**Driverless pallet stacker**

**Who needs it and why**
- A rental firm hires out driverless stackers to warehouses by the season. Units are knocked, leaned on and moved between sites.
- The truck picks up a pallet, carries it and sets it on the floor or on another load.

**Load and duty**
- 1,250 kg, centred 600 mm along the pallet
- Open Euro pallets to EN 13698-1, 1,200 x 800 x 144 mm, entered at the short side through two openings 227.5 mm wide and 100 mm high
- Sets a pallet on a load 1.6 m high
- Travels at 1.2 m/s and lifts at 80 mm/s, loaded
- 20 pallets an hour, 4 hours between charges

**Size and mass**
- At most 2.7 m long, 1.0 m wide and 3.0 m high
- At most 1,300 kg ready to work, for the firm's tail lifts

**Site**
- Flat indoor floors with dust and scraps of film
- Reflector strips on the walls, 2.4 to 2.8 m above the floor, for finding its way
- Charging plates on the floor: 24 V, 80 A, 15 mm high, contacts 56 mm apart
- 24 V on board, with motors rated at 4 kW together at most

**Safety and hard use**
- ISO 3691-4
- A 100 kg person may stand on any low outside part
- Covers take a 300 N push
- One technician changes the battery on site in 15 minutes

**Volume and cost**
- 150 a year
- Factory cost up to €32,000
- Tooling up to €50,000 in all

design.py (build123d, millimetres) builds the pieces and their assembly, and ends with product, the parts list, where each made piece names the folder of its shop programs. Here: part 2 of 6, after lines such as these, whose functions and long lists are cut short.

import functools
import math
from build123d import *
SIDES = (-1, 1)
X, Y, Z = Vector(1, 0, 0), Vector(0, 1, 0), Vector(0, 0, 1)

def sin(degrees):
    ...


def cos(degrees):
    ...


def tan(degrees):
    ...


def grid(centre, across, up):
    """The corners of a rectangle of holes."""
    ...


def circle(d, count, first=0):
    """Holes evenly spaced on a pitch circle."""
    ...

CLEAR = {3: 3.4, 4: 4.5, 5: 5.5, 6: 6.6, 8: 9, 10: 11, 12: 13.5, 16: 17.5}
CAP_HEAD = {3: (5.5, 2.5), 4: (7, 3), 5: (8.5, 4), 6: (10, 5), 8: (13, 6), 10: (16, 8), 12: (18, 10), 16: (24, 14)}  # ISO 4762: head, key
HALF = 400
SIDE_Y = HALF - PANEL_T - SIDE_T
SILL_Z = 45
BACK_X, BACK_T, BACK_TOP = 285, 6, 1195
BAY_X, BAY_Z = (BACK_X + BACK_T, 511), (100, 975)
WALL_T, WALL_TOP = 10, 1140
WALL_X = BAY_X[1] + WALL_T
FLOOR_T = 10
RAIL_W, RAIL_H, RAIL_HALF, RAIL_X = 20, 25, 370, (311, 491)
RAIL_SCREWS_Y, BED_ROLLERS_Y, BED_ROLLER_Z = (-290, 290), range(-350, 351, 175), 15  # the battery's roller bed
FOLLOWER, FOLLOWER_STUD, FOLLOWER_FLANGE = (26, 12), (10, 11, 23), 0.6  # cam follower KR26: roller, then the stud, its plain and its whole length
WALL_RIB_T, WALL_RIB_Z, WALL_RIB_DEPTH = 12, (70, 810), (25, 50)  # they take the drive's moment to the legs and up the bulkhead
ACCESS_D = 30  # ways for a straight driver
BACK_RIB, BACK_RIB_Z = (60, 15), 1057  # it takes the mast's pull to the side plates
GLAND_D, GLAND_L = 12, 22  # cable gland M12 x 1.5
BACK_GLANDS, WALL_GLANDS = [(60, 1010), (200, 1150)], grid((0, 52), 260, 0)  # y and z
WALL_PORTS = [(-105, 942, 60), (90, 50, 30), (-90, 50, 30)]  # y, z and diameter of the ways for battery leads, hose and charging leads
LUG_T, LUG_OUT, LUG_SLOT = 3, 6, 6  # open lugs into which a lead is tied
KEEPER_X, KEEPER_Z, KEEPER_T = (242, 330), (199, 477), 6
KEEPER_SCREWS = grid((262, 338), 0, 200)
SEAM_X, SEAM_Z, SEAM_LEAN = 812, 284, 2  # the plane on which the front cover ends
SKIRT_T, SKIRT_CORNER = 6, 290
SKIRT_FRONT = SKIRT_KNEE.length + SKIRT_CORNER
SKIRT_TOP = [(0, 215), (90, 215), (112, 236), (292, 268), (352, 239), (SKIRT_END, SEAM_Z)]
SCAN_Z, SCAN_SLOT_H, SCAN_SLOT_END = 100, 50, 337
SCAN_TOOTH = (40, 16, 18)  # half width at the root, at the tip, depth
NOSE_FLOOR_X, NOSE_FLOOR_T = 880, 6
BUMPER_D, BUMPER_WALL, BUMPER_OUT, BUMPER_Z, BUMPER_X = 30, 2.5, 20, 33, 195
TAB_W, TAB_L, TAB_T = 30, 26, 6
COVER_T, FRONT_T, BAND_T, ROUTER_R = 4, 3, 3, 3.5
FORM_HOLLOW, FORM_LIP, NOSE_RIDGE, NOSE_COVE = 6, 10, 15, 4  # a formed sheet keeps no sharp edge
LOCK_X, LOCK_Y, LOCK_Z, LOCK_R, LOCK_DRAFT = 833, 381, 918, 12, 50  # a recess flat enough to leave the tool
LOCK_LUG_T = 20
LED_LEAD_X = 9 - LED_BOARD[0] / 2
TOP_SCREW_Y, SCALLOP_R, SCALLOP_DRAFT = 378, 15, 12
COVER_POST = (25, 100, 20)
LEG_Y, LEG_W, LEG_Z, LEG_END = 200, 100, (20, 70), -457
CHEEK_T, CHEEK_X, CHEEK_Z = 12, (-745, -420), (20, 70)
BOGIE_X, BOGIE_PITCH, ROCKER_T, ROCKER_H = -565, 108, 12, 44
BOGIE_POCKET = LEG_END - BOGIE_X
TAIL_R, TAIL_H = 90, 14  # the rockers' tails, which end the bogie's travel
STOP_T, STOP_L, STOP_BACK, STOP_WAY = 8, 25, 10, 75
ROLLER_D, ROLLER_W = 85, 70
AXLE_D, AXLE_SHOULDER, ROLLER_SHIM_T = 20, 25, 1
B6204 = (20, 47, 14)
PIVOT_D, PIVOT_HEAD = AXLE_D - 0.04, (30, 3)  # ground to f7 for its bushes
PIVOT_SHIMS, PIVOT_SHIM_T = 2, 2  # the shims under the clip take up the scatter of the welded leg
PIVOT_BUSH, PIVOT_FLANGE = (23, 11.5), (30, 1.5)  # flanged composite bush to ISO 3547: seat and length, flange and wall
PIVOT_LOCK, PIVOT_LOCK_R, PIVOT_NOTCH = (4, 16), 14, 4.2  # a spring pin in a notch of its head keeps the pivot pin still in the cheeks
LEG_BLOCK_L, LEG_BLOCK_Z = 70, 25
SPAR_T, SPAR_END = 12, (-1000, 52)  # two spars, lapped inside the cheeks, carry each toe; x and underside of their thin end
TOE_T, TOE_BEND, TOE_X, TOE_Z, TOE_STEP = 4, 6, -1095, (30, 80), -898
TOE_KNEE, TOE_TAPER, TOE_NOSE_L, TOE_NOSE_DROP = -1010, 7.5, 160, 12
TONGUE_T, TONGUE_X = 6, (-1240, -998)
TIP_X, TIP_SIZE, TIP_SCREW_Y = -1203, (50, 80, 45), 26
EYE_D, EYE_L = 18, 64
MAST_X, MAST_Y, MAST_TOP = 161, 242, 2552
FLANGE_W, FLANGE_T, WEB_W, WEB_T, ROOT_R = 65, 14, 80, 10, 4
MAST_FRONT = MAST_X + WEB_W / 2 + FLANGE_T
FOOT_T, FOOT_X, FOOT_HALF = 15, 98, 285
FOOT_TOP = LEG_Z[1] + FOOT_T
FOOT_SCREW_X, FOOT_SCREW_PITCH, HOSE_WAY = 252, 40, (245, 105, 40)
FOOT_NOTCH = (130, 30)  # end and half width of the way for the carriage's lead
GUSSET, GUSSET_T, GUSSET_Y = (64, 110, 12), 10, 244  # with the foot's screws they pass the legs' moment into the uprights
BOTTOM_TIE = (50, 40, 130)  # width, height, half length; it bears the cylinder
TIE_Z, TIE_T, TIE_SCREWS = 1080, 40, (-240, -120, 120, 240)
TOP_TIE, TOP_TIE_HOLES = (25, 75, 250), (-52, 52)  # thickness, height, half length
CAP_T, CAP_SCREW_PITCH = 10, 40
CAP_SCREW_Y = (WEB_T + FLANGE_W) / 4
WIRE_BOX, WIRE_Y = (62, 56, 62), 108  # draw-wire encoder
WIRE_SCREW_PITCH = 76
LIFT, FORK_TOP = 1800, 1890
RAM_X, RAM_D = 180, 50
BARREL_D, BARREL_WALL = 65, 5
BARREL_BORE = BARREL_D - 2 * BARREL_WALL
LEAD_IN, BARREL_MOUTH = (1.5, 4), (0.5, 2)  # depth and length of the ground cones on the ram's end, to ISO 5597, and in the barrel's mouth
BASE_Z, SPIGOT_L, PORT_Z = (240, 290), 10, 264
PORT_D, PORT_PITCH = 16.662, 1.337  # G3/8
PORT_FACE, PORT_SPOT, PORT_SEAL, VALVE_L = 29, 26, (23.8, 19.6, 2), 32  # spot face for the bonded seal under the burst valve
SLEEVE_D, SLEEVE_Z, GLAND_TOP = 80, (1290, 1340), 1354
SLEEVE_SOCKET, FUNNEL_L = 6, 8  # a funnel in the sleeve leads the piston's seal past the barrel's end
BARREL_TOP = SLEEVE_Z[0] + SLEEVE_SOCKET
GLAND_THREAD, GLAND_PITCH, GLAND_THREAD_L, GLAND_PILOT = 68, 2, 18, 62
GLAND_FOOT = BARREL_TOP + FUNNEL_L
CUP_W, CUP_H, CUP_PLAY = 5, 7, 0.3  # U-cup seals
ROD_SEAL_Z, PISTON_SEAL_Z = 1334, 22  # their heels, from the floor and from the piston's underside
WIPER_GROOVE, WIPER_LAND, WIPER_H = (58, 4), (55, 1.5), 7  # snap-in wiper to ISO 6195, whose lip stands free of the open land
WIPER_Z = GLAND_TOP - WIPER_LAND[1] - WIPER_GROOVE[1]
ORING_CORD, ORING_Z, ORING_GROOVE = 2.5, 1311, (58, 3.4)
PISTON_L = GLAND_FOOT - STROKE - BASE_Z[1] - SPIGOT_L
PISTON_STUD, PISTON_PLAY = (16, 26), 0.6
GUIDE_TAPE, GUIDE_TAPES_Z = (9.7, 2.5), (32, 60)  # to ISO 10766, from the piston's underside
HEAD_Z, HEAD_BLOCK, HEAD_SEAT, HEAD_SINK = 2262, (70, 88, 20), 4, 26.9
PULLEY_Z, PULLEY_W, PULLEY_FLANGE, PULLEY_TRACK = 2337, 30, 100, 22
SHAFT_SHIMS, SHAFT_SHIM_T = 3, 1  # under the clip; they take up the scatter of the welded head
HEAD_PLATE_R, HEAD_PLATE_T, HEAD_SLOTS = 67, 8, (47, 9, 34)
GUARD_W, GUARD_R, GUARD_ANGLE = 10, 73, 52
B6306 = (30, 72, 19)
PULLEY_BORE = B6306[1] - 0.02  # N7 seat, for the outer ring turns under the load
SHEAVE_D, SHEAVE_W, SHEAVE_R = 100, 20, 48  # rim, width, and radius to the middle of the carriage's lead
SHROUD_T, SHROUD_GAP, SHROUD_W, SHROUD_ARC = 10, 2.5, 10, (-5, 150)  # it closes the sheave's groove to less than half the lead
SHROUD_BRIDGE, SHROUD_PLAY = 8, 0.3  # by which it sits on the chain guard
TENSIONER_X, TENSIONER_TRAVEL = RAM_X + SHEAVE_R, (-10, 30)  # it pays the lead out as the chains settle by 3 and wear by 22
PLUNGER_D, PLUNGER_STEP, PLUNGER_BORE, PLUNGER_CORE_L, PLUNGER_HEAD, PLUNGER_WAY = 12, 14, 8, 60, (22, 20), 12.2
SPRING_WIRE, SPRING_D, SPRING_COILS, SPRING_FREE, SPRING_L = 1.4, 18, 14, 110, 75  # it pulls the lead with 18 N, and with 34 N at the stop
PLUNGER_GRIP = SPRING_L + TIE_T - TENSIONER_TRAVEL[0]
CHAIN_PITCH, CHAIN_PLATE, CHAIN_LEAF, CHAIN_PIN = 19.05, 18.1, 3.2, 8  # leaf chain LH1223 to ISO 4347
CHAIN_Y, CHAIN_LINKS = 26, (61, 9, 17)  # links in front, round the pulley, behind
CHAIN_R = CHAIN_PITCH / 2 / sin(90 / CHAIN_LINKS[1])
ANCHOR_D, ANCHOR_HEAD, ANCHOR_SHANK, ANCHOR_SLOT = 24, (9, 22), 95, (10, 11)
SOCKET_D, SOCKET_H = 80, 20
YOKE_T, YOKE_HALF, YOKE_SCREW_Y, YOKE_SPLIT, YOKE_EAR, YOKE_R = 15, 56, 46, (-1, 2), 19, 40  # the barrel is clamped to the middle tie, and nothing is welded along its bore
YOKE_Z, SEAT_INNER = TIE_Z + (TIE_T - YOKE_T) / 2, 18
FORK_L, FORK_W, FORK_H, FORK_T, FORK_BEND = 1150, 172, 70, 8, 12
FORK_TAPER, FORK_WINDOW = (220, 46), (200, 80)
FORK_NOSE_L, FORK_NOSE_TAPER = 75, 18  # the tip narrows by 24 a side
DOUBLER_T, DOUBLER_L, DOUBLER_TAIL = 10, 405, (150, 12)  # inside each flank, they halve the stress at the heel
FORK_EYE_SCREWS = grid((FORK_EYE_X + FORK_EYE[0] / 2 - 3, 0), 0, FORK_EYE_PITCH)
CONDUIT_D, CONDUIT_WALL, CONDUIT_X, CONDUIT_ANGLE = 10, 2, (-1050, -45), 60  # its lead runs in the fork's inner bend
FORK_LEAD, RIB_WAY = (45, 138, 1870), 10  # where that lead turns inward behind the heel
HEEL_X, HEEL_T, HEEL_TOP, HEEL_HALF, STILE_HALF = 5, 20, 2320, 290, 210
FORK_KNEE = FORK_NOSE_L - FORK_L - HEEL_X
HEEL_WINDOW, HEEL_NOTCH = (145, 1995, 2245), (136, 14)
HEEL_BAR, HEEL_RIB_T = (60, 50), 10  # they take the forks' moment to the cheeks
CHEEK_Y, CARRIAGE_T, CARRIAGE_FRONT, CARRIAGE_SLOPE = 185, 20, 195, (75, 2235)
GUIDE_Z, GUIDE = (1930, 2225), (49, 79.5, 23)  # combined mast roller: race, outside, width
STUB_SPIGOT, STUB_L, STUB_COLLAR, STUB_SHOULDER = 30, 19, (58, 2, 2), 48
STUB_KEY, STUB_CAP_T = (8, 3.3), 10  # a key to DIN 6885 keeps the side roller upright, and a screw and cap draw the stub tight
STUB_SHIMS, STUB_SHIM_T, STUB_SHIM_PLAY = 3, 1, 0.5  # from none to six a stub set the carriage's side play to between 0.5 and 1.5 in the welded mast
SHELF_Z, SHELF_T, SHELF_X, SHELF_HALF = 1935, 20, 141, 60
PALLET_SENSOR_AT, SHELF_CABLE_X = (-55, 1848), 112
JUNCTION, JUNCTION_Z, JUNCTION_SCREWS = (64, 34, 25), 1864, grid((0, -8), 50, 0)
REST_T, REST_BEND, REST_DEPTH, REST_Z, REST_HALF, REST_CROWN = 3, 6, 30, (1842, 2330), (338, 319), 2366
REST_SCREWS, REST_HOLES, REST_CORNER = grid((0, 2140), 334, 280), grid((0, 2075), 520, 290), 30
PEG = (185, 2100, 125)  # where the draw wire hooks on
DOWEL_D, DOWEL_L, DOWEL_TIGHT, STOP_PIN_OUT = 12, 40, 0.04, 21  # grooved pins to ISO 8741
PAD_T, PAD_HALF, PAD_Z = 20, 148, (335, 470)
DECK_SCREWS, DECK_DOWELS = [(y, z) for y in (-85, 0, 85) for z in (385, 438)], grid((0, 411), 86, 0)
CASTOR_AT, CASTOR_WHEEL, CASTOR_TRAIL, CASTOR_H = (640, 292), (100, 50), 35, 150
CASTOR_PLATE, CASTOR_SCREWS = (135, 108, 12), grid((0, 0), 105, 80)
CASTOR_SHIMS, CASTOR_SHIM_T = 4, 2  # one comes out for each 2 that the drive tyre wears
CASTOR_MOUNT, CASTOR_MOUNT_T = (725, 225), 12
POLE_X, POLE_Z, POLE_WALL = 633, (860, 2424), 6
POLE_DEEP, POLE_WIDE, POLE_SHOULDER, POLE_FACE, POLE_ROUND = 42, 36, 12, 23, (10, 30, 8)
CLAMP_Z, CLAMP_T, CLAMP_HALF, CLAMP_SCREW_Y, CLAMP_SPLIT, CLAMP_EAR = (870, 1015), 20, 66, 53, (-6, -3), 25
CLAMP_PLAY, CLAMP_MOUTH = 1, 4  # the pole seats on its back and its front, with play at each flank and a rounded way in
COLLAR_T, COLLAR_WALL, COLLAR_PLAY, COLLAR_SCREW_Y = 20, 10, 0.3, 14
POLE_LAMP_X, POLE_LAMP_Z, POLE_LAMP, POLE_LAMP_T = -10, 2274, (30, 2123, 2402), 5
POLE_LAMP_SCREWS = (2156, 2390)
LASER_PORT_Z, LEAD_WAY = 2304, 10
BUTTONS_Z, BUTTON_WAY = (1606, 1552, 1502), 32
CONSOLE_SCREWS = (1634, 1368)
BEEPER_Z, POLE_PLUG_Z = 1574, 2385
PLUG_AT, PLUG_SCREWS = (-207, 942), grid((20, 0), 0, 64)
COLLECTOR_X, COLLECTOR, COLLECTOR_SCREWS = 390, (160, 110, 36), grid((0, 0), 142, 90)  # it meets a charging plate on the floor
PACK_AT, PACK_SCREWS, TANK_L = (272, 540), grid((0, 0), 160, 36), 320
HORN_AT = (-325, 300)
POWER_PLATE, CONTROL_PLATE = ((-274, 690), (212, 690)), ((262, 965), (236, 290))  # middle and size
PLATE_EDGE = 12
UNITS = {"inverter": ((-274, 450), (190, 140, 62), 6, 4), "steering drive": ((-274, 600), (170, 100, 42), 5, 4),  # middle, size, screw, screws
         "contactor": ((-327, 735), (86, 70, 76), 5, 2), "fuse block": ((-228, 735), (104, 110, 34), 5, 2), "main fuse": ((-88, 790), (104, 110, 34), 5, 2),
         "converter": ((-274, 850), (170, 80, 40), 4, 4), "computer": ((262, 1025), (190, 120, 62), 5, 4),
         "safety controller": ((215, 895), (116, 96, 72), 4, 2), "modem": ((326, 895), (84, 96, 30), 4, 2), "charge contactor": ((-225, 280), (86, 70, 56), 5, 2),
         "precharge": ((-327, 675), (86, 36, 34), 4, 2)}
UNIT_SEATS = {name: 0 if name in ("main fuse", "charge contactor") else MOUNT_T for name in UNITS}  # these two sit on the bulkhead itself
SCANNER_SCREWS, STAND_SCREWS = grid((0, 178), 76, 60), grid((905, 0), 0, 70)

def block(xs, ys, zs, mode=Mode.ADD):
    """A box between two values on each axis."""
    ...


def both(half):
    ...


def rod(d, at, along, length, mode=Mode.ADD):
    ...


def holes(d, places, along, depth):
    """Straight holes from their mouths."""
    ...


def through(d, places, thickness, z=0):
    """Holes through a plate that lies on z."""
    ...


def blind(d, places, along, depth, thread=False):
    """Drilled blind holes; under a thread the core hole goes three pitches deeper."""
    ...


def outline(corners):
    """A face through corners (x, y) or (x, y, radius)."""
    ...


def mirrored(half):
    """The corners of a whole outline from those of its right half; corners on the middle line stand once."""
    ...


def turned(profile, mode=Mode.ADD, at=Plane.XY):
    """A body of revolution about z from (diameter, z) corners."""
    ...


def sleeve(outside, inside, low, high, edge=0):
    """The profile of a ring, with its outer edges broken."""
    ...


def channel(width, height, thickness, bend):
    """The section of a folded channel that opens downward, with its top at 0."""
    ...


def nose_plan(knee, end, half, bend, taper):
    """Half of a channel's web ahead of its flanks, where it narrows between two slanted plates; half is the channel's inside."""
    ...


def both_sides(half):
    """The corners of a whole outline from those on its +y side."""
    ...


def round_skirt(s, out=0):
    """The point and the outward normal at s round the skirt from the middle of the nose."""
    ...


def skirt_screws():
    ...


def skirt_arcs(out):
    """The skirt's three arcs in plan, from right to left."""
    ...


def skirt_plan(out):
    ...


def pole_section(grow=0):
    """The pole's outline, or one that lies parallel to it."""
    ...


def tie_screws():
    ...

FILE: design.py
def make_back_wall():
    with BuildPart() as wall:
        block(both(SIDE_Y), (LEG_Z[1] + FLOOR_T, BACK_TOP), (0, BACK_T))
        through(CLEAR[12], tie_screws(), BACK_T)
        through(ACCESS_D, [*DECK_SCREWS, *moved(PLUG_SCREWS, PLUG_AT)], BACK_T)
        through(GLAND_D, BACK_GLANDS, BACK_T)
    return wall.part


def make_back_rib():
    with BuildPart() as rib:
        block((0, BACK_RIB[0]), both(SIDE_Y), (0, BACK_RIB[1]))
    return rib.part


def make_cable_lug():
    """It is welded on by its edge at x = 0; the lead runs along z, and is laid in from +y."""
    inside, outside = LUG_OUT - LUG_SLOT / 2, LUG_OUT + LUG_SLOT / 2
    with BuildPart() as lug:
        with BuildSketch(Plane.XY.offset(-LUG_T / 2)):
            add(outline([(0, -12), (outside + LUG_T, -12, 4), (outside + LUG_T, 6, 1), (outside, 6, 1), (outside, -LUG_SLOT / 2, 2.5), (inside, -LUG_SLOT / 2, 2.5), (inside, 6, 1), (0, 6)]))
        extrude(amount=LUG_T)
    return lug.part


def plate_screws(plate):
    centre, (width, height) = plate
    return grid(centre, width - 2 * PLATE_EDGE, height - 2 * PLATE_EDGE)


def moved(places, by):
    return [(a + by[0], b + by[1]) for a, b in places]


def make_bulkhead():
    with BuildPart() as wall:
        block(both(SIDE_Y), (LEG_Z[0], WALL_TOP), (0, WALL_T))
        for y, z, d in WALL_PORTS:
            through(d, [(y, z)], WALL_T)
        through(CAP_HEAD[12][0] + 4, DECK_SCREWS, WALL_T)
        through(DOWEL_D + 2, DECK_DOWELS, WALL_T)
        through(8, [*plate_screws(POWER_PLATE), *plate_screws(CONTROL_PLATE), *moved(PACK_SCREWS, PACK_AT), HORN_AT], WALL_T)
        through(6, moved(PLUG_SCREWS, PLUG_AT), WALL_T)
        through(5, [place for name in UNITS if not UNIT_SEATS[name] for place in unit_screws(name)], WALL_T)
        through(ACCESS_D, tie_screws(), WALL_T)
        through(GLAND_D, WALL_GLANDS, WALL_T)
    return wall.part


def make_drive_pad():
    with BuildPart() as pad:
        with BuildSketch():
            with Locations((0, sum(PAD_Z) / 2)):
                RectangleRounded(2 * PAD_HALF, PAD_Z[1] - PAD_Z[0], 10)
        extrude(amount=PAD_T)
        through(CLEAR[12], DECK_SCREWS, PAD_T)
        through(DOWEL_D, DECK_DOWELS, PAD_T)
    return pad.part


def make_bulkhead_rib():
    """x is measured from the bulkhead."""
    (low, high), (end, middle) = WALL_RIB_Z, WALL_RIB_DEPTH
    with BuildPart() as rib:
        with BuildSketch():
            add(outline([(0, low), (end, low, 6), (middle, PAD_Z[0], 200), (middle, PAD_Z[1], 200), (end, high, 6), (0, high)]))
        extrude(amount=WALL_RIB_T)
    return rib.part


def rail_screws():
    return [(x, y) for x in RAIL_X for y in RAIL_SCREWS_Y]


def make_bay_floor():
    with BuildPart() as floor:
        block((BACK_X, BAY_X[1]), both(SIDE_Y), (0, FLOOR_T))
        through(20, grid(((BACK_X + BAY_X[1]) / 2, 0), 0, 620), FLOOR_T)  # drains
        through(CLEAR[8], rail_screws(), FLOOR_T)
        through(6, moved(COLLECTOR_SCREWS, (COLLECTOR_X, 0)), FLOOR_T)
    return floor.part


def make_battery_rail():
    """The rollers stand on its +x side."""
    with BuildPart() as rail:
        block(both(RAIL_W / 2), both(RAIL_HALF), (0, RAIL_H))
        holes(FOLLOWER_STUD[0], [(RAIL_W / 2, y, BED_ROLLER_Z) for y in BED_ROLLERS_Y], -X, RAIL_W)  # M10 x 1, reamed at the mouth
        blind(8, [(0, y, 0) for y in RAIL_SCREWS_Y], Z, 14, thread=True)
    return rail.part


def make_battery_keeper():
    with BuildPart() as keeper:
        with BuildSketch():
            add(outline([(x, z, 6) for x, z in zip((*KEEPER_X, *KEEPER_X[::-1]), (KEEPER_Z[0], *KEEPER_Z, KEEPER_Z[1]))]))
        extrude(amount=KEEPER_T)
        through(CLEAR[8], KEEPER_SCREWS, KEEPER_T)
    return keeper.part


def make_skirt():
    def across(s, low, high):
        inner, outer = (round_skirt(s, out)[0] for out in (-SKIRT_T - 4, 4))
        return Wire.make_polygon([inner + Z * low, outer + Z * low, outer + Z * high, inner + Z * high])

    low, high = SCAN_Z - SCAN_SLOT_H / 2, SCAN_Z + SCAN_SLOT_H / 2
    root, tip, depth = SCAN_TOOTH
    with BuildPart() as skirt:
        with BuildSketch(Plane.XY.offset(SILL_Z)):
            add(skirt_plan(0))
            add(skirt_plan(-SKIRT_T), mode=Mode.SUBTRACT)
        extrude(amount=SEAM_Z - SILL_Z)
        edge = mirrored(SKIRT_TOP[1:])
        for (a, za), (b, zb) in [*zip(SKIRT_TOP[1:], SKIRT_TOP[2:]), *zip(edge[len(edge) // 2:], edge[len(edge) // 2 + 1:]), (edge[-1], edge[0])]:
            add(Solid.make_loft([across(a + (b - a) * k / 6, za + (zb - za) * k / 6, SEAM_Z + 20) for k in range(7)]), mode=Mode.SUBTRACT)
        ends = [round_skirt(s * SCAN_SLOT_END) for s in SIDES]
        window = [p + n * reach for (p, n), reaches in zip(ends, ((-30, 150), (150, -30))) for reach in reaches]
        slot = Solid.extrude(Pos(0, 0, low) * outline([tuple(p)[:2] for p in window]), Z * SCAN_SLOT_H)
        tooth = Plane.YZ.offset(SKIRT_FRONT - 30) * outline(mirrored([(root, high), (tip, high - depth, 8)]))
        add(slot - Solid.extrude(tooth, X * 60), mode=Mode.SUBTRACT)
        for point, normal in ends:
            holes(SCAN_SLOT_H, [point + normal * 5 + Z * SCAN_Z], -normal, 20)
        for point, normal in skirt_screws():
            holes(6, [point + normal], -normal, SKIRT_T + 2)
    return skirt.part


def make_nose_floor():
    with BuildPart() as floor:
        with BuildSketch():
            add(skirt_plan(-SKIRT_T))
            split(bisect_by=Plane.YZ.offset(NOSE_FLOOR_X))
        extrude(amount=NOSE_FLOOR_T)
        through(6, STAND_SCREWS, NOSE_FLOOR_T)
    return floor.part


def make_bumper():
    with BuildPart() as bumper:
        arcs = skirt_arcs(BUMPER_OUT)
        start, end = (Vector(BUMPER_X, s * (HALF + BUMPER_OUT)) for s in SIDES)
        path = Wire([Edge.make_line(start, arcs[0] @ 0), *arcs, Edge.make_line(arcs[-1] @ 1, end)])
        with BuildSketch(Plane(start, z_dir=X)):
            Circle(BUMPER_D / 2)
            Circle(BUMPER_D / 2 - BUMPER_WALL, mode=Mode.SUBTRACT)
        sweep(path=path)
    return bumper.part


def make_bumper_tab():
    with BuildPart() as tab:
        with BuildSketch():
            add(outline([(0, -TAB_W / 2), (TAB_L, -TAB_W / 2, 6), (TAB_L, TAB_W / 2, 6), (0, TAB_W / 2)]))
        extrude(amount=TAB_T)
    return tab.part


def make_castor_mount():
    front, inner = CASTOR_MOUNT
    with BuildPart() as mount:
        with BuildSketch():
            add(outline([(WALL_X, inner), (front, inner, 20), (front, SIDE_Y), (WALL_X, SIDE_Y)]))
        extrude(amount=CASTOR_MOUNT_T)
        through(10, moved(CASTOR_SCREWS, CASTOR_AT), CASTOR_MOUNT_T)
    return mount.part


def make_castor_shim():
    with BuildPart() as shim:
        with BuildSketch():
            RectangleRounded(*CASTOR_PLATE)
        extrude(amount=CASTOR_SHIM_T)
        through(CLEAR[10], CASTOR_SCREWS, CASTOR_SHIM_T)
    return shim.part


def make_lock_lug():
    seat = -FRONT_T
    with BuildPart() as lug:
        with BuildSketch(Plane.XY.offset(-LOCK_LUG_T / 2)):
            add(outline([(-95, SIDE_Y - LOCK_Y), (-55, SIDE_Y - LOCK_Y), (-36, seat, 10), (14, seat), (14, seat - 20, 4), (-95, seat - 20, 4)]))
        extrude(amount=LOCK_LUG_T)
        holes(8, [(0, seat, 0)], -Y, 20)
    return lug.part


def make_cover_post():
    """Drawn flat; its outer corner is cut back for the cover's lip."""
    width, length, thickness = COVER_POST
    out, back = SIDE_Y - TOP_SCREW_Y, FORM_LIP - COVER_T
    with BuildPart() as post:
        with BuildSketch(Plane.XY.offset(-thickness / 2)):
            add(outline([(out - width, -length), (out, -length), (out, -back), (out - back, 0), (out - width, 0)]))
        extrude(amount=thickness)
        blind(6, [(0, 0, 0)], -Y, 15, thread=True)
    return post.part


# Legs; y = 0 is the middle of the leg

def make_leg():
    with BuildPart() as leg:
        block((LEG_END, BAY_X[1]), both(LEG_W / 2), (0, LEG_Z[1] - LEG_Z[0]))
        blind(16, [(x, y, LEG_Z[1] - LEG_Z[0]) for x, y in grid((FOOT_SCREW_X, 0), 0, FOOT_SCREW_PITCH)], -Z, 28, thread=True)  # the underside, which is in tension, stays whole
    return leg.part


def make_leg_cheek():
    nose = (CHEEK_Z[1] - CHEEK_Z[0]) / 2 - 2
    with BuildPart() as cheek:
        with BuildSketch():
            add(outline([(CHEEK_X[0], LEG_BLOCK_Z), (BOGIE_X - 60, CHEEK_Z[0]), (CHEEK_X[1], CHEEK_Z[0], nose), (CHEEK_X[1], CHEEK_Z[1], nose), (CHEEK_X[0], CHEEK_Z[1])]))
        extrude(amount=CHEEK_T)
        through(AXLE_D, [(BOGIE_X, ROLLER_D / 2)], CHEEK_T)
        through(PIVOT_LOCK[0], [(BOGIE_X + PIVOT_LOCK_R, ROLLER_D / 2)], CHEEK_T)
    return cheek.part


def make_leg_block():
    back = BOGIE_X - BOGIE_POCKET
    with BuildPart() as spacer:
        block((back - LEG_BLOCK_L, back), both(LEG_W / 2 - SPAR_T), (LEG_BLOCK_Z, LEG_Z[1]))
    return spacer.part


def make_toe_spar():
    """It is welded all round between cheek and leg block, and along the toe's web."""
    back, (end, low), web = BOGIE_X - BOGIE_POCKET, SPAR_END, TOE_Z[1] - TOE_T
    with BuildPart() as spar:
        with BuildSketch():
            add(outline([(back, LEG_BLOCK_Z), (back, LEG_Z[1]), (CHEEK_X[0], web), (end, web), (end, low, 6), (CHEEK_X[0], LEG_BLOCK_Z)]))
        extrude(amount=SPAR_T)
    return spar.part


def make_bogie_stop():
    """x is measured from the bogie's pivot; the roller rises between its two arms."""
    start, back = BOGIE_POCKET - STOP_L, BOGIE_POCKET - STOP_BACK
    with BuildPart() as stop:
        with BuildSketch():
            add(outline(both_sides([(BOGIE_POCKET, LEG_W / 2), (start, LEG_W / 2), (start, STOP_WAY / 2), (back, STOP_WAY / 2, 2)])))
        extrude(amount=STOP_T)
    return stop.part


def toe_plan():
    return nose_plan(TOE_KNEE, TOE_X, LEG_W / 2 + CHEEK_T - TOE_T, TOE_BEND, TOE_TAPER)


def make_toe():
    with BuildPart() as toe:
        extrude(Plane.YZ.offset(TOE_KNEE) * channel(LEG_W + 2 * CHEEK_T, TOE_Z[1] - TOE_Z[0], TOE_T, TOE_BEND), CHEEK_X[0] - TOE_KNEE)
        block((TOE_KNEE, TOE_STEP), both(LEG_W), (-TOE_Z[1], TOE_Z[0] + TONGUE_T - TOE_Z[1]), mode=Mode.SUBTRACT)
        extrude(outline(both_sides(toe_plan())), -TOE_T)
    return toe.part


def make_toe_nose():
    """It runs along x from the toe's flank, and its top is at y = 0."""
    low, web = TOE_Z[0] + TONGUE_T - TOE_Z[1], (TOE_KNEE - TOE_X) / cos(TOE_TAPER)
    with BuildPart() as nose:
        with BuildSketch():
            add(outline([(0, low), (TOE_NOSE_L, low), (TOE_NOSE_L, -TOE_NOSE_DROP, 3), (web + 20, -TOE_NOSE_DROP, 10), (web, 0), (TOE_BEND / sin(TOE_TAPER), 0), (0, -TOE_BEND - TOE_T)]))
        extrude(amount=TOE_T / 2, both=True)
    return nose.part


def make_tongue():
    wide, narrow = LEG_W / 2 + CHEEK_T, TIP_SIZE[1] / 2
    with BuildPart() as tongue:
        with BuildSketch():
            add(outline(both_sides([(TONGUE_X[1], wide), (TOE_KNEE, wide), (TOE_KNEE - (wide - narrow) / tan(TOE_TAPER), narrow), (TONGUE_X[0], narrow, 10)])))
        extrude(amount=TONGUE_T)
        through(CLEAR[6], grid((TIP_X, 0), 0, 2 * TIP_SCREW_Y), TONGUE_T)
    return tongue.part


def make_leg_tip():
    length, width, height = TIP_SIZE
    with BuildPart() as tip:
        block(both(length / 2), both(width / 2), (0, height))
        holes(EYE_D, [(-length / 2, 0, height / 2)], X, length)  # M18 x 1
        blind(6, [(0, s * TIP_SCREW_Y, 0) for s in SIDES], Z, 16, thread=True)
        for s in SIDES:
            blind(20, [(0, s * width / 2, height / 2)], Y * -s, 3)  # a round dimple in each side
    return tip.part


def make_rocker():
    """Its top face looks toward the cheek, and bears the bush's flange."""
    with BuildPart() as rocker:
        with BuildSketch():
            SlotCenterToCenter(BOGIE_PITCH, ROCKER_H)
            SlotCenterToCenter(2 * TAIL_R, TAIL_H)
            fillet(vertices().filter_by(lambda v: BOGIE_PITCH / 2 + 1 < abs(v.X) < TAIL_R - 1), 4)
        extrude(amount=ROCKER_T)
        through(AXLE_D, grid((0, 0), BOGIE_PITCH, 0), ROCKER_T)
        with Locations((0, 0, ROCKER_T)):
            CounterSinkHole(PIVOT_BUSH[0] / 2, PIVOT_BUSH[0] / 2 + PIVOT_FLANGE[1], counter_sink_angle=90)
        holes(6, [(x, 0, ROCKER_T / 2) for x in both(BOGIE_PITCH / 2)], Y, ROCKER_H / 2)  # set screws
    return rocker.part


def make_roller_axle():
    end, shoulder, d = ROLLER_W / 2 + ROLLER_SHIM_T + ROCKER_T, ROLLER_W / 2 - B6204[2], AXLE_D - 0.01
    half = [(AXLE_SHOULDER, shoulder), (d, shoulder), (d, end - 1), (d - 2, end), (0, end)]
    with BuildPart() as axle:
        turned([*half, *[(a, -z) for a, z in half[::-1]]])
    return axle.part


def headed_pin(d, head, grip, groove, slot):
    """The profile of a pin with a head under z = 0 and a circlip groove past its grip."""
    end = grip + slot + 3
    return [(0, -head[1]), (head[0] - 2, -head[1]), (head[0], 1 - head[1]), (head[0], 0), (d, 0), (d, grip), (groove, grip), (groove, grip + slot),
            (d, grip + slot), (d, end - 1), (d - 2, end), (0, end)]


def make_bogie_pin():
    with BuildPart() as pin:
        turned(headed_pin(PIVOT_D, PIVOT_HEAD, LEG_W + 2 * CHEEK_T + PIVOT_SHIMS * PIVOT_SHIM_T, 19, 1.3))  # groove to DIN 471
        with BuildSketch():
            SlotCenterPoint((PIVOT_LOCK_R + PIVOT_NOTCH, 0), (PIVOT_LOCK_R, 0), PIVOT_NOTCH)
        extrude(amount=-PIVOT_HEAD[1], mode=Mode.SUBTRACT)
    return pin.part


# Mast

def make_mast_upright():
    """A length of rolled mast profile, whose track is drawn to 80 +0.5; the rollers press it with 840 MPa, of the 900 that it bears."""
    half = [(WEB_W / 2 + FLANGE_T, FLANGE_W / 2, 2), (WEB_W / 2, FLANGE_W / 2), (WEB_W / 2, WEB_T / 2, ROOT_R)]
    with BuildPart() as upright:
        with BuildSketch():
            add(outline(both_sides(mirrored(half))))
        extrude(amount=MAST_TOP - FOOT_TOP)
    return upright.part


def foot_screws():
    return [place for s in SIDES for place in grid((FOOT_SCREW_X, s * LEG_Y), 0, FOOT_SCREW_PITCH)]


def make_mast_foot():
    end, half = FOOT_NOTCH
    with BuildPart() as foot:
        with BuildSketch():
            add(outline(both_sides([(BACK_X, FOOT_HALF), (FOOT_X, FOOT_HALF, 6), (FOOT_X, half, 6), (end, half, 10)])))
        extrude(amount=FOOT_T)
        through(CLEAR[16], foot_screws(), FOOT_T)
        through(HOSE_WAY[2], [HOSE_WAY[:2]], FOOT_T)
    return foot.part


def make_foot_gusset():
    length, height, nose = GUSSET
    with BuildPart() as gusset:
        with BuildSketch():
            add(outline([(0, 0), (length, 0), (length, nose), (nose, height), (0, height)]))
        extrude(amount=GUSSET_T / 2, both=True)
    return gusset.part


def make_bottom_tie():
    width, height, half = BOTTOM_TIE
    with BuildPart() as tie:
        block(both(width / 2), both(half), (-height, 0))
    return tie.part


def make_middle_tie():
    """Both chains are anchored in it, and the lead's tensioner slides between them."""
    with BuildPart() as tie:
        block((MAST_FRONT, BACK_X), both(MAST_Y + FLANGE_W / 2 - 8), (0, TIE_T))
        through(CLEAR[12], grid((RAM_X + CHAIN_R, 0), 0, 2 * CHAIN_Y), TIE_T)
        through(PLUNGER_WAY, [(TENSIONER_X, 0)], TIE_T)
        blind(12, [(BACK_X, y, TIE_T / 2) for y in TIE_SCREWS], -X, 28, thread=True)
    return tie.part


def make_barrel_seat():
    """About the cylinder's axis; two of them are welded to the middle tie."""
    with BuildPart() as seat:
        block((YOKE_SPLIT[1], MAST_FRONT - RAM_X), (SEAT_INNER, YOKE_HALF), both(YOKE_T / 2))
        through(BARREL_D, [(0, 0)], YOKE_T, -YOKE_T / 2)
        blind(6, [(YOKE_SPLIT[1], YOKE_SCREW_Y, 0)], X, 16, thread=True)
    return seat.part


def make_barrel_clamp():
    split_x, back = YOKE_SPLIT[0], YOKE_SPLIT[0] - YOKE_EAR
    with BuildPart() as clamp:
        with BuildSketch():
            Circle(YOKE_R)
            add(outline(both_sides([(back, YOKE_HALF, 2), (0, YOKE_HALF)])))
            Circle(BARREL_D / 2, mode=Mode.SUBTRACT)
            split(bisect_by=Plane.YZ.offset(split_x), keep=Keep.BOTTOM)
        extrude(amount=YOKE_T / 2, both=True)
        holes(CLEAR[6], [(back, y, 0) for y in both(YOKE_SCREW_Y)], X, YOKE_EAR)
    return clamp.part


def make_top_tie():
    thick, height, half = TOP_TIE
    with BuildPart() as tie:
        with BuildSketch():
            add(outline([(0, -half), (thick, thick - half), (thick, half - thick), (0, half)]))
        extrude(amount=height)
        blind(6, [(thick / 2, WIRE_Y + s * WIRE_SCREW_PITCH / 2, 0) for s in SIDES], Z, 14, thread=True)
        holes(8, [(0, y, height / 2) for y in TOP_TIE_HOLES], X, thick)
    return tie.part


def make_cap_lug():
    with BuildPart() as lug:
        with BuildSketch():
            add(outline(mirrored([(WEB_W / 2 - ROOT_R, WEB_T / 2), (WEB_W / 2, WEB_T / 2 + ROOT_R), (WEB_W / 2, FLANGE_W / 2)])))
        extrude(amount=CAP_T)
        through(CLEAR[8], grid((0, CAP_SCREW_Y), CAP_SCREW_PITCH, 0), CAP_T)
    return lug.part


def make_mast_cap():
    with BuildPart() as cap:
        with BuildSketch():
            RectangleRounded(WEB_W + 2 * FLANGE_T - 1, FLANGE_W, 3)
        extrude(amount=CAP_T)
        through(8, grid((0, CAP_SCREW_Y), CAP_SCREW_PITCH, 0), CAP_T)
    return cap.part


# Lift cylinder, about its axis

def make_pedestal():
    with BuildPart() as tube:
        turned(sleeve(BARREL_D, BARREL_BORE, 0, BASE_Z[0] - FOOT_TOP))
        holes(6, [(BARREL_D / 2, 0, 20)], -X, 2 * BARREL_WALL)  # drain
    return tube.part


def make_cylinder_socket():
    with BuildPart() as socket:
        turned([(BARREL_D + 1, 0), (SOCKET_D, 0), (SOCKET_D, SOCKET_H), (BARREL_D + 3, SOCKET_H), (BARREL_D + 1, SOCKET_H - 1)])
    return socket.part


def make_cylinder_base():
    height, spigot = BASE_Z[1] - BASE_Z[0], BARREL_BORE - 0.4
    port = PORT_Z - BASE_Z[0]
    with BuildPart() as base:
        turned([(0, -SPIGOT_L), (spigot - 2, -SPIGOT_L), (spigot, 1 - SPIGOT_L), (spigot, 0), (BARREL_D - 1, 0), (BARREL_D - 1, height), (spigot, height),
                (spigot, height + SPIGOT_L - 1), (spigot - 2, height + SPIGOT_L), (0, height + SPIGOT_L)])
        blind(12, [(0, 0, height + SPIGOT_L)], -Z, height + SPIGOT_L - port + 12)
        holes(PORT_D, [(BARREL_D / 2, 0, port)], -X, 17)
        blind(15, [(BARREL_D / 2, 0, port)], -X, 27)
        holes(PORT_SPOT, [(PORT_FACE, 0, port)], X, BARREL_WALL)
    return base.part


def make_barrel():
    (depth, length), top = BARREL_MOUTH, BARREL_TOP - BASE_Z[1]
    with BuildPart() as tube:
        turned([(BARREL_BORE, 0), (BARREL_D, 0), (BARREL_D, top), (BARREL_BORE + 2 * depth, top), (BARREL_BORE, top - length)])
    return tube.part


def make_gland_sleeve():
    height = SLEEVE_Z[1] - SLEEVE_Z[0]
    relief = height - GLAND_THREAD_L - 4
    with BuildPart() as part:
        turned([(BARREL_D + 0.3, 0), (SLEEVE_D - 4, 0), (SLEEVE_D, 2), (SLEEVE_D, height), (GLAND_THREAD, height), (GLAND_THREAD, relief + 4), (GLAND_THREAD + 0.6, relief + 4),
                (GLAND_THREAD + 0.6, relief), (GLAND_PILOT + 1.5, relief), (GLAND_PILOT, relief - 2), (GLAND_PILOT, SLEEVE_SOCKET + FUNNEL_L),
                (BARREL_BORE + 0.4, SLEEVE_SOCKET + 0.5), (BARREL_BORE + 0.4, SLEEVE_SOCKET), (BARREL_D + 0.3, SLEEVE_SOCKET)])
        holes(3, [(0, SLEEVE_D / 2, SLEEVE_SOCKET + FUNNEL_L + 2)], -Y, 12)  # breather of the rod side
    return part.part

def make_gland():
    """z is measured from the underside of the flange."""
    top, foot, bore, pilot = GLAND_TOP - SLEEVE_Z[1], GLAND_FOOT - SLEEVE_Z[1], RAM_D + 0.1, GLAND_PILOT - 0.1
    ring, (ring_d, ring_w) = ORING_Z - SLEEVE_Z[1], ORING_GROOVE
    seal, wiper = ROD_SEAL_Z - SLEEVE_Z[1], WIPER_Z - SLEEVE_Z[1]
    with BuildPart() as gland:
        turned([(bore, foot), (pilot - 2, foot), (pilot, foot + 2), (pilot, -GLAND_THREAD_L), (GLAND_THREAD - 3, -GLAND_THREAD_L), (GLAND_THREAD, 1.5 - GLAND_THREAD_L),
                (GLAND_THREAD, -4), (GLAND_THREAD - 3, -4), (GLAND_THREAD - 3, 0), (SLEEVE_D, 0), (SLEEVE_D, top - 1), (SLEEVE_D - 2, top), (bore, top)])
        turned(sleeve(GLAND_THREAD, ring_d, ring - ring_w / 2, ring + ring_w / 2), Mode.SUBTRACT)
        turned(sleeve(RAM_D + 2 * CUP_W, RAM_D, seal - CUP_H - CUP_PLAY, seal), Mode.SUBTRACT)
        turned(sleeve(WIPER_GROOVE[0], RAM_D, wiper, wiper + WIPER_GROOVE[1]), Mode.SUBTRACT)
        holes(WIPER_LAND[0], [(0, 0, top)], -Z, WIPER_LAND[1])
        blind(6, [(x, y, top) for x, y in circle(69, 2, 90)], -Z, 7)  # for a pin spanner
    return gland.part


def ram_profile():
    """The gland goes on over the cone at the lower end, before the piston."""
    (depth, cone), length = LEAD_IN, HEAD_Z + HEAD_SEAT - GLAND_FOOT
    return [(0, 0), (RAM_D - 2 * depth, 0), (RAM_D, cone), (RAM_D, length), (0, length)]


def make_ram():
    length = ram_profile()[-1][1]
    with BuildPart() as ram:
        turned(ram_profile())
        blind(PISTON_STUD[0], [(0, 0, 0)], Z, PISTON_STUD[1] + 4, thread=True)
        blind(12, [(0, 0, length)], -Z, 30, thread=True)
    return ram.part


def make_piston():
    """z = 0 is the ram's end."""
    guide, stud, stud_l = BARREL_BORE - PISTON_PLAY, *PISTON_STUD
    heel = PISTON_SEAL_Z - PISTON_L
    with BuildPart() as piston:
        turned([(0, 2 - PISTON_L), (44, 2 - PISTON_L), (44, -PISTON_L), (guide - 2, -PISTON_L), (guide, 1 - PISTON_L), (guide, -1), (guide - 2, 0), (stud - 3, 0), (stud - 3, 4),
                (stud, 4), (stud, stud_l - 1.5), (stud - 3, stud_l), (0, stud_l)])
        turned(sleeve(BARREL_D, BARREL_BORE - 2 * CUP_W, heel - CUP_H - CUP_PLAY, heel), Mode.SUBTRACT)
        for z in GUIDE_TAPES_Z:
            turned(sleeve(BARREL_D, BARREL_BORE - 2 * GUIDE_TAPE[1], z - PISTON_L, z - PISTON_L + GUIDE_TAPE[0]), Mode.SUBTRACT)
        blind(6, [(x, y, 2 - PISTON_L) for x, y in circle(30, 2)], Z, 8)  # for a pin spanner
    return piston.part


def make_head_block():
    length, width, height = HEAD_BLOCK
    with BuildPart() as part:
        block(both(length / 2), both(width / 2), (0, height))
        rod(RAM_D + 0.2, (0, 0, 0), Z, HEAD_SEAT, Mode.SUBTRACT)
        with Locations((0, 0, height)):
            CounterSinkHole(CLEAR[12] / 2, HEAD_SINK / 2, counter_sink_angle=90)  # ISO 10642 M12
    return part.part


def make_head_plate():
    radius, width, span = HEAD_SLOTS
    guard = (GUARD_R * cos(GUARD_ANGLE), GUARD_R * sin(GUARD_ANGLE))
    with BuildPart() as plate:
        with BuildSketch():
            Circle(HEAD_PLATE_R)
            add(outline(mirrored([(HEAD_PLATE_R - 10, -34), (HEAD_BLOCK[0] / 2 + 6, HEAD_Z - PULLEY_Z, 6)])))
            with Locations(guard):
                Circle(GUARD_W / 2 + 3)
            for middle in (10, 85, 160, -55):
                SlotArc(Edge.make_circle(radius, start_angle=middle - span / 2, end_angle=middle + span / 2), width, mode=Mode.SUBTRACT)
        extrude(amount=HEAD_PLATE_T)
        through(B6306[0], [(0, 0)], HEAD_PLATE_T)
    return plate.part


def make_chain_guard():
    """x points away from the pulleys' axis."""
    with BuildPart() as bar:
        Box(GUARD_W, GUARD_W, HEAD_BLOCK[1])
        holes(5, [(GUARD_W / 2, 0, 0)], -X, GUARD_W)  # for the shroud's screw
    return bar.part


def make_sheave_shroud():
    """About the sheave's axis; x points to the chain guard, which it straddles."""
    inside, seat = SHEAVE_D / 2 + SHROUD_GAP, GUARD_R + GUARD_W / 2
    start, end = (angle - GUARD_ANGLE for angle in SHROUD_ARC)
    middle, half = inside + SHROUD_W / 2, GUARD_W / 2 + SHROUD_BRIDGE
    with BuildPart() as shroud:
        with BuildSketch():
            SlotArc(Edge.make_circle(middle, start_angle=start, end_angle=end), SHROUD_W)
            add(outline(both_sides([(middle, half), (seat + SHROUD_BRIDGE, half, 4)])))
            add(outline(both_sides([(0, (GUARD_W + SHROUD_PLAY) / 2), (seat, (GUARD_W + SHROUD_PLAY) / 2)])), mode=Mode.SUBTRACT)
        extrude(amount=SHROUD_T)
        holes(CLEAR[5], [(seat, 0, SHROUD_T / 2)], X, SHROUD_BRIDGE)
    return shroud.part


def make_pulley_shaft():
    with BuildPart() as shaft:
        turned(headed_pin(B6306[0] - 0.02, (36, 3), HEAD_BLOCK[1] + 2 * HEAD_PLATE_T + SHAFT_SHIMS * SHAFT_SHIM_T, 28.6, 1.6))  # groove to DIN 471
    return shaft.part


def make_pulley():
    # The chain is drawn 1 off the tread, on which it settles under load
    tread, seat, end, track = 2 * CHAIN_R - CHAIN_PLATE - 2, B6306[2] / 2, PULLEY_W / 2, PULLEY_TRACK / 2
    with BuildPart() as pulley:
        turned([(B6306[1] - 8, -end), (PULLEY_FLANGE, -end), (PULLEY_FLANGE, -track), (tread, -track), (tread, track), (PULLEY_FLANGE, track), (PULLEY_FLANGE, end),
                (PULLEY_BORE + 1, end), (PULLEY_BORE, end - 0.5), (PULLEY_BORE, -seat), (B6306[1] - 8, -seat)])
        turned(sleeve(75, B6306[1] - 2, seat, seat + 2.65), Mode.SUBTRACT)  # groove to DIN 472
    return pulley.part


def make_middle_spacer():
    with BuildPart() as spacer:
        turned(sleeve(38, B6306[0] + 0.1, *both(CHAIN_Y - B6306[2] / 2), edge=0.5))
    return spacer.part


def make_outer_spacer():
    with BuildPart() as spacer:
        turned(sleeve(38, B6306[0] + 0.1, 0, HEAD_BLOCK[1] / 2 - CHAIN_Y - B6306[2] / 2 - 0.1, edge=0.5))
    return spacer.part


def make_cable_sheave():
    end = SHEAVE_W / 2
    with BuildPart() as sheave:
        turned([(38.3, -end), (SHEAVE_D, -end), (SHEAVE_D, -4), (SHEAVE_D - 10, -4), (SHEAVE_D - 10, 4), (SHEAVE_D, 4), (SHEAVE_D, end), (38.3, end)])
    return sheave.part


def make_tensioner_plunger():
    """The spring bears on its head at z = 0; the lead runs through it to a gland in the head, and its step is the upper stop."""
    height, step = PLUNGER_HEAD[1], SPRING_L - TENSIONER_TRAVEL[1]
    with BuildPart() as plunger:
        turned(headed_pin(PLUNGER_D, PLUNGER_HEAD, PLUNGER_GRIP, 11.5, 1.1))  # groove to DIN 471
        rod(PLUNGER_STEP, (0, 0, 0), Z, step)
        through(PLUNGER_BORE, [(0, 0)], height + 2 * PLUNGER_GRIP, -height)
        blind(GLAND_D - 1.5, [(0, 0, -height)], Z, PLUNGER_CORE_L)
        holes(GLAND_D, [(0, 0, -height)], Z, 11)  # M12 x 1.5
    return plunger.part


def make_tensioner_spring():
    with BuildPart() as spring:
        turned(sleeve(SPRING_D, SPRING_D - 2 * SPRING_WIRE, 0, SPRING_L))
    return spring.part


def anchor_blank():
    over, under = ANCHOR_HEAD
    end = -under - ANCHOR_SHANK
    with BuildPart() as anchor:
        turned([(0, end), (9.5, end), (12, end + 1.25), (12, -under - 4), (9.5, -under - 4), (9.5, -under), (ANCHOR_D, -under), (ANCHOR_D, over - 1), (ANCHOR_D - 2, over), (0, over)])
    return anchor.part


def make_chain_anchor():
    """The chain's last pin is at z = 0."""
    with BuildPart() as anchor:
        add(anchor_blank())
        block(both(ANCHOR_D), both(ANCHOR_SLOT[0] / 2), (-ANCHOR_SLOT[1], ANCHOR_HEAD[0]), Mode.SUBTRACT)
        holes(CHAIN_PIN, [(0, -ANCHOR_D / 2, 0)], Y, ANCHOR_D)
    return anchor.part


# Carriage

def fork_depth(x):
    """The height of a fork's flank at x from the heel."""
    taper, tip = FORK_TAPER
    return min(FORK_H, tip + (FORK_H - tip) * (x + FORK_L + HEEL_X) / taper)


def fork_plan():
    return nose_plan(FORK_KNEE, -FORK_L - HEEL_X, FORK_W / 2 - FORK_T, FORK_BEND, FORK_NOSE_TAPER)


def make_fork():
    """The heel is at x = 0, the top at z = 0; the heel is welded right through, all round."""
    taper, tip = FORK_TAPER
    length = FORK_L + HEEL_X
    with BuildPart() as fork:
        extrude(Plane.YZ * channel(FORK_W, FORK_H, FORK_T, FORK_BEND), FORK_KNEE)
        extrude(Plane.XZ * outline([(-length, -tip), (taper - length, -FORK_H), (-length, -FORK_H)]), FORK_W, both=True, mode=Mode.SUBTRACT)
        extrude(outline(both_sides(fork_plan())), -FORK_T)
        with BuildSketch():
            with Locations((BOGIE_X - HEEL_X, 0)):
                RectangleRounded(*FORK_WINDOW, 15)  # the load rollers stand in it when the fork is down
        extrude(amount=-FORK_T, mode=Mode.SUBTRACT)
        through(3, moved(FORK_EYE_SCREWS, (-HEEL_X, 0)), FORK_T, -FORK_T)
    return fork.part


def make_fork_nose():
    """It runs along x from the fork's flank, and its top is at y = 0."""
    length = (FORK_NOSE_L - FORK_T * sin(FORK_NOSE_TAPER)) / cos(FORK_NOSE_TAPER)
    with BuildPart() as nose:
        with BuildSketch():
            add(outline([(0, -fork_depth(FORK_KNEE)), (length, -FORK_TAPER[1], 6), (length, 0, 3), (FORK_BEND / sin(FORK_NOSE_TAPER), 0), (0, -FORK_BEND - FORK_T)]))
        extrude(amount=FORK_T / 2, both=True)
    return nose.part


def make_fork_doubler():
    """The heel is at x = 0, the fork's top at y = 0."""
    (tail, end), top = DOUBLER_TAIL, -FORK_BEND - FORK_T
    with BuildPart() as doubler:
        with BuildSketch():
            add(outline([(0, top), (tail - DOUBLER_L, top, 100), (-DOUBLER_L, end - FORK_H, 4), (-DOUBLER_L, -FORK_H), (0, -FORK_H)]))
        extrude(amount=DOUBLER_T)
    return doubler.part


def make_fork_conduit():
    with BuildPart() as tube:
        turned(sleeve(CONDUIT_D, CONDUIT_D - 2 * CONDUIT_WALL, 0, CONDUIT_X[1] - CONDUIT_X[0]))
    return tube.part


def make_heel_plate():
    low, (window, sill, lintel), (notch, under) = FORK_TOP - FORK_H, HEEL_WINDOW, HEEL_NOTCH
    with BuildPart() as plate:
        with BuildSketch():
            add(outline(mirrored([(LEG_Y - notch / 2, low), (LEG_Y - notch / 2, FORK_TOP - under, 10), (LEG_Y + notch / 2, FORK_TOP - under, 10), (LEG_Y + notch / 2, low),
                                  (HEEL_HALF, low), (HEEL_HALF, FORK_TOP + 12, 10), (STILE_HALF, FORK_TOP + 50, 20), (STILE_HALF, HEEL_TOP, 10)])))
            add(outline(mirrored([(window, sill, 20), (window, lintel, 20)])), mode=Mode.SUBTRACT)
        extrude(amount=HEEL_T)
        through(8, REST_SCREWS, HEEL_T)
        through(EYE_D, [PALLET_SENSOR_AT], HEEL_T)  # M18 x 1
        blind(4, [(y, JUNCTION_Z + z, HEEL_T) for y, z in JUNCTION_SCREWS], -Z, 12, thread=True)
    return plate.part


def make_heel_bar():
    with BuildPart() as bar:
        block((0, HEEL_BAR[0]), both(HEEL_HALF), (0, HEEL_BAR[1]))
    return bar.part


def make_heel_rib():
    """It hangs under the bar, in line with one side of a fork."""
    drop = FOOT_TOP + LIFT - FORK_TOP + FORK_H
    with BuildPart() as rib:
        with BuildSketch():
            add(outline([(0, 0), (0, -drop), (HEEL_BAR[0] / 3, -drop), (HEEL_BAR[0], -drop / 4), (HEEL_BAR[0], 0)]))
        extrude(amount=HEEL_RIB_T)
        through(RIB_WAY, [(FORK_LEAD[0] - HEEL_X - HEEL_T, FORK_LEAD[2] - FOOT_TOP - LIFT)], HEEL_RIB_T)
    return rib.part


def carriage_cheek_blank():
    back, low = HEEL_X + HEEL_T, FOOT_TOP + LIFT
    bar = [(back, low + HEEL_BAR[1]), (back + HEEL_BAR[0], low + HEEL_BAR[1]), (back + HEEL_BAR[0], low)]
    with BuildPart() as cheek:
        with BuildSketch():
            add(outline([*bar, (CARRIAGE_FRONT, low, 10), (CARRIAGE_FRONT, CARRIAGE_SLOPE[1], 20), (CARRIAGE_SLOPE[0], HEEL_TOP, 20), (back, HEEL_TOP)]))
        extrude(amount=CARRIAGE_T)
        through(STUB_SPIGOT, guide_places(), CARRIAGE_T)
        through(6, [PEG[:2]], CARRIAGE_T)
    return cheek.part


def make_carriage_cheek():
    """The keyways lie under the bores, clear of the rollers' load."""
    width, depth = STUB_KEY
    with BuildPart() as cheek:
        add(carriage_cheek_blank())
        for x, z in guide_places():
            block((x - width / 2, x + width / 2), (z - STUB_SPIGOT / 2 - depth, z), (0, CARRIAGE_T), Mode.SUBTRACT)
    return cheek.part


def make_stub_shim():
    """It is captive on the stub's spigot, and its notch on +y sits on the key."""
    (width, depth), bore = STUB_KEY, STUB_SPIGOT + STUB_SHIM_PLAY
    with BuildPart() as shim:
        with BuildSketch():
            Circle(STUB_SHOULDER / 2)
            Circle(bore / 2, mode=Mode.SUBTRACT)
            RectangleRounded(width + STUB_SHIM_PLAY, bore / 2 + depth, 0.5, align=(Align.CENTER, Align.MIN), mode=Mode.SUBTRACT)
        extrude(amount=STUB_SHIM_T)
    return shim.part


def make_stub_cap():
    with BuildPart() as cap:
        rod(STUB_SHOULDER, (0, 0, 0), Z, STUB_CAP_T)
        through(CLEAR[12], [(0, 0)], STUB_CAP_T)
    return cap.part


def guide_places():
    """Under load the lower rollers bear on the front flange, the upper ones on the rear flange."""
    return [(MAST_X + s * (WEB_W - GUIDE[1]) / 2, z) for s, z in zip((1, -1), GUIDE_Z)]


def make_anchor_shelf():
    with BuildPart() as shelf:
        with BuildSketch():
            add(outline([(HEEL_X + HEEL_T, -SHELF_HALF), (SHELF_X, -SHELF_HALF, 10), (SHELF_X, SHELF_HALF, 10), (HEEL_X + HEEL_T, SHELF_HALF)]))
            with Locations((RAM_X, 0)):
                Circle(SLEEVE_D / 2 + 4, mode=Mode.SUBTRACT)
        extrude(amount=SHELF_T)
        through(CLEAR[12], grid((RAM_X - CHAIN_R, 0), 0, 2 * CHAIN_Y), SHELF_T)
        through(GLAND_D, [(SHELF_CABLE_X, 0)], SHELF_T)
    return shelf.part


def make_backrest():
    """Drawn flat, with its two edges folded up."""
    (low, high), (wide, narrow), out = REST_Z, REST_HALF, REST_BEND + REST_T
    edge = Vector(narrow - wide, high - low - REST_CORNER)
    notch = HEEL_HALF + 2
    with BuildPart() as rest:
        ends = [Vector(x, z) + edge.normalized().cross(-Z) * out for x, z in ((wide, low + REST_CORNER), (narrow, high))]
        with BuildSketch():
            add(outline(mirrored([(notch, FORK_TOP + 4, 6), (notch, low - 4), (ends[0].X, low - 4, REST_CORNER), tuple(ends[0])[:2], tuple(ends[1])[:2], (120, REST_CROWN, 600)])))
        extrude(amount=REST_T)
        fold = Face(Wire([Edge.make_three_point_arc((0, 0), (out * sin(45), out - out * cos(45)), (out, out)),
                          *Wire.make_polygon([(out, out), (out, REST_DEPTH), (REST_BEND, REST_DEPTH), (REST_BEND, out)], close=False).edges(),
                          Edge.make_three_point_arc((REST_BEND, out), (REST_BEND * sin(45), out - REST_BEND * cos(45)), (0, REST_T)), Edge.make_line((0, REST_T), (0, 0))]))
        flange = Solid.extrude(Plane(ends[0], x_dir=edge.cross(Z), z_dir=-edge) * fold, edge)
        add([flange, flange.mirror(Plane.YZ)])
        through(CLEAR[8], REST_SCREWS, REST_T)
        through(12, REST_HOLES, REST_T)
    return rest.part


# Pole and laser platform

def make_pole():
    low, high = POLE_Z
    with BuildPart() as pole:
        with BuildSketch():
            add(pole_section())
            add(pole_section(-POLE_WALL), mode=Mode.SUBTRACT)
        extrude(amount=high - low)
        wall = 2 * POLE_WALL + 2
        holes(BUTTON_WAY, [(POLE_DEEP, 0, z - low) for z in BUTTONS_Z], -X, wall)
        holes(4, [(POLE_DEEP, 0, z - low) for z in CONSOLE_SCREWS], -X, wall)
        holes(22, [(-POLE_DEEP, 0, BEEPER_Z - low)], X, wall)  # M22 x 1.5
        holes(GLAND_D, [(-POLE_DEEP, 0, LASER_PORT_Z - low)], X, wall)
        holes(GLAND_D, [(POLE_DEEP, 0, POLE_PLUG_Z - low)], -X, wall)
        for s in SIDES:
            holes(4, [(-POLE_DEEP, s * COLLAR_SCREW_Y, high - COLLAR_T / 2 - low)], X, wall)
            holes(4, [(POLE_LAMP_X, s * POLE_WIDE, z - low) for z in POLE_LAMP_SCREWS], Y * -s, wall)
            holes(LEAD_WAY, [(POLE_LAMP_X, s * POLE_WIDE, POLE_LAMP_Z + LED_LEAD_X - low)], Y * -s, wall)
    return pole.part


def make_pole_saddle():
    back = WALL_X - POLE_X
    with BuildPart() as saddle:
        with BuildSketch():
            add(outline([(back, -CLAMP_HALF), (CLAMP_SPLIT[0], -CLAMP_HALF), (CLAMP_SPLIT[0], CLAMP_HALF), (back, CLAMP_HALF)]))
            add(Pos(CLAMP_PLAY, 0) * pole_section(CLAMP_PLAY), mode=Mode.SUBTRACT)
            fillet(vertices().group_by(Axis.X)[-1].filter_by(lambda v: abs(v.Y) < CLAMP_SCREW_Y), CLAMP_MOUTH)
        extrude(amount=CLAMP_T)
        blind(8, [(CLAMP_SPLIT[0], s * CLAMP_SCREW_Y, CLAMP_T / 2) for s in SIDES], -X, 20, thread=True)
    return saddle.part


def make_pole_clamp():
    back = CLAMP_SPLIT[1]
    half = [(back, CLAMP_HALF), (back + CLAMP_EAR, CLAMP_HALF, 3), (back + CLAMP_EAR, POLE_WIDE + 9), (POLE_DEEP + 14, POLE_FACE + 8, 10)]
    with BuildPart() as clamp:
        with BuildSketch():
            add(outline(both_sides(half)))
            add(Pos(-CLAMP_PLAY, 0) * pole_section(CLAMP_PLAY), mode=Mode.SUBTRACT)
        extrude(amount=CLAMP_T)
        holes(CLEAR[8], [(back, s * CLAMP_SCREW_Y, CLAMP_T / 2) for s in SIDES], X, CLAMP_EAR)
    return clamp.part


def make_pole_collar():
    """Its screws draw it against the back of the pole."""
    with BuildPart() as collar:
        with BuildSketch():
            add(pole_section(COLLAR_WALL))
            add(Pos(COLLAR_PLAY, 0) * pole_section(COLLAR_PLAY), mode=Mode.SUBTRACT)
        extrude(amount=COLLAR_T)
        holes(CLEAR[4], [(-POLE_DEEP - COLLAR_WALL, s * COLLAR_SCREW_Y, COLLAR_T / 2) for s in SIDES], X, COLLAR_WALL + 1)
    return collar.part
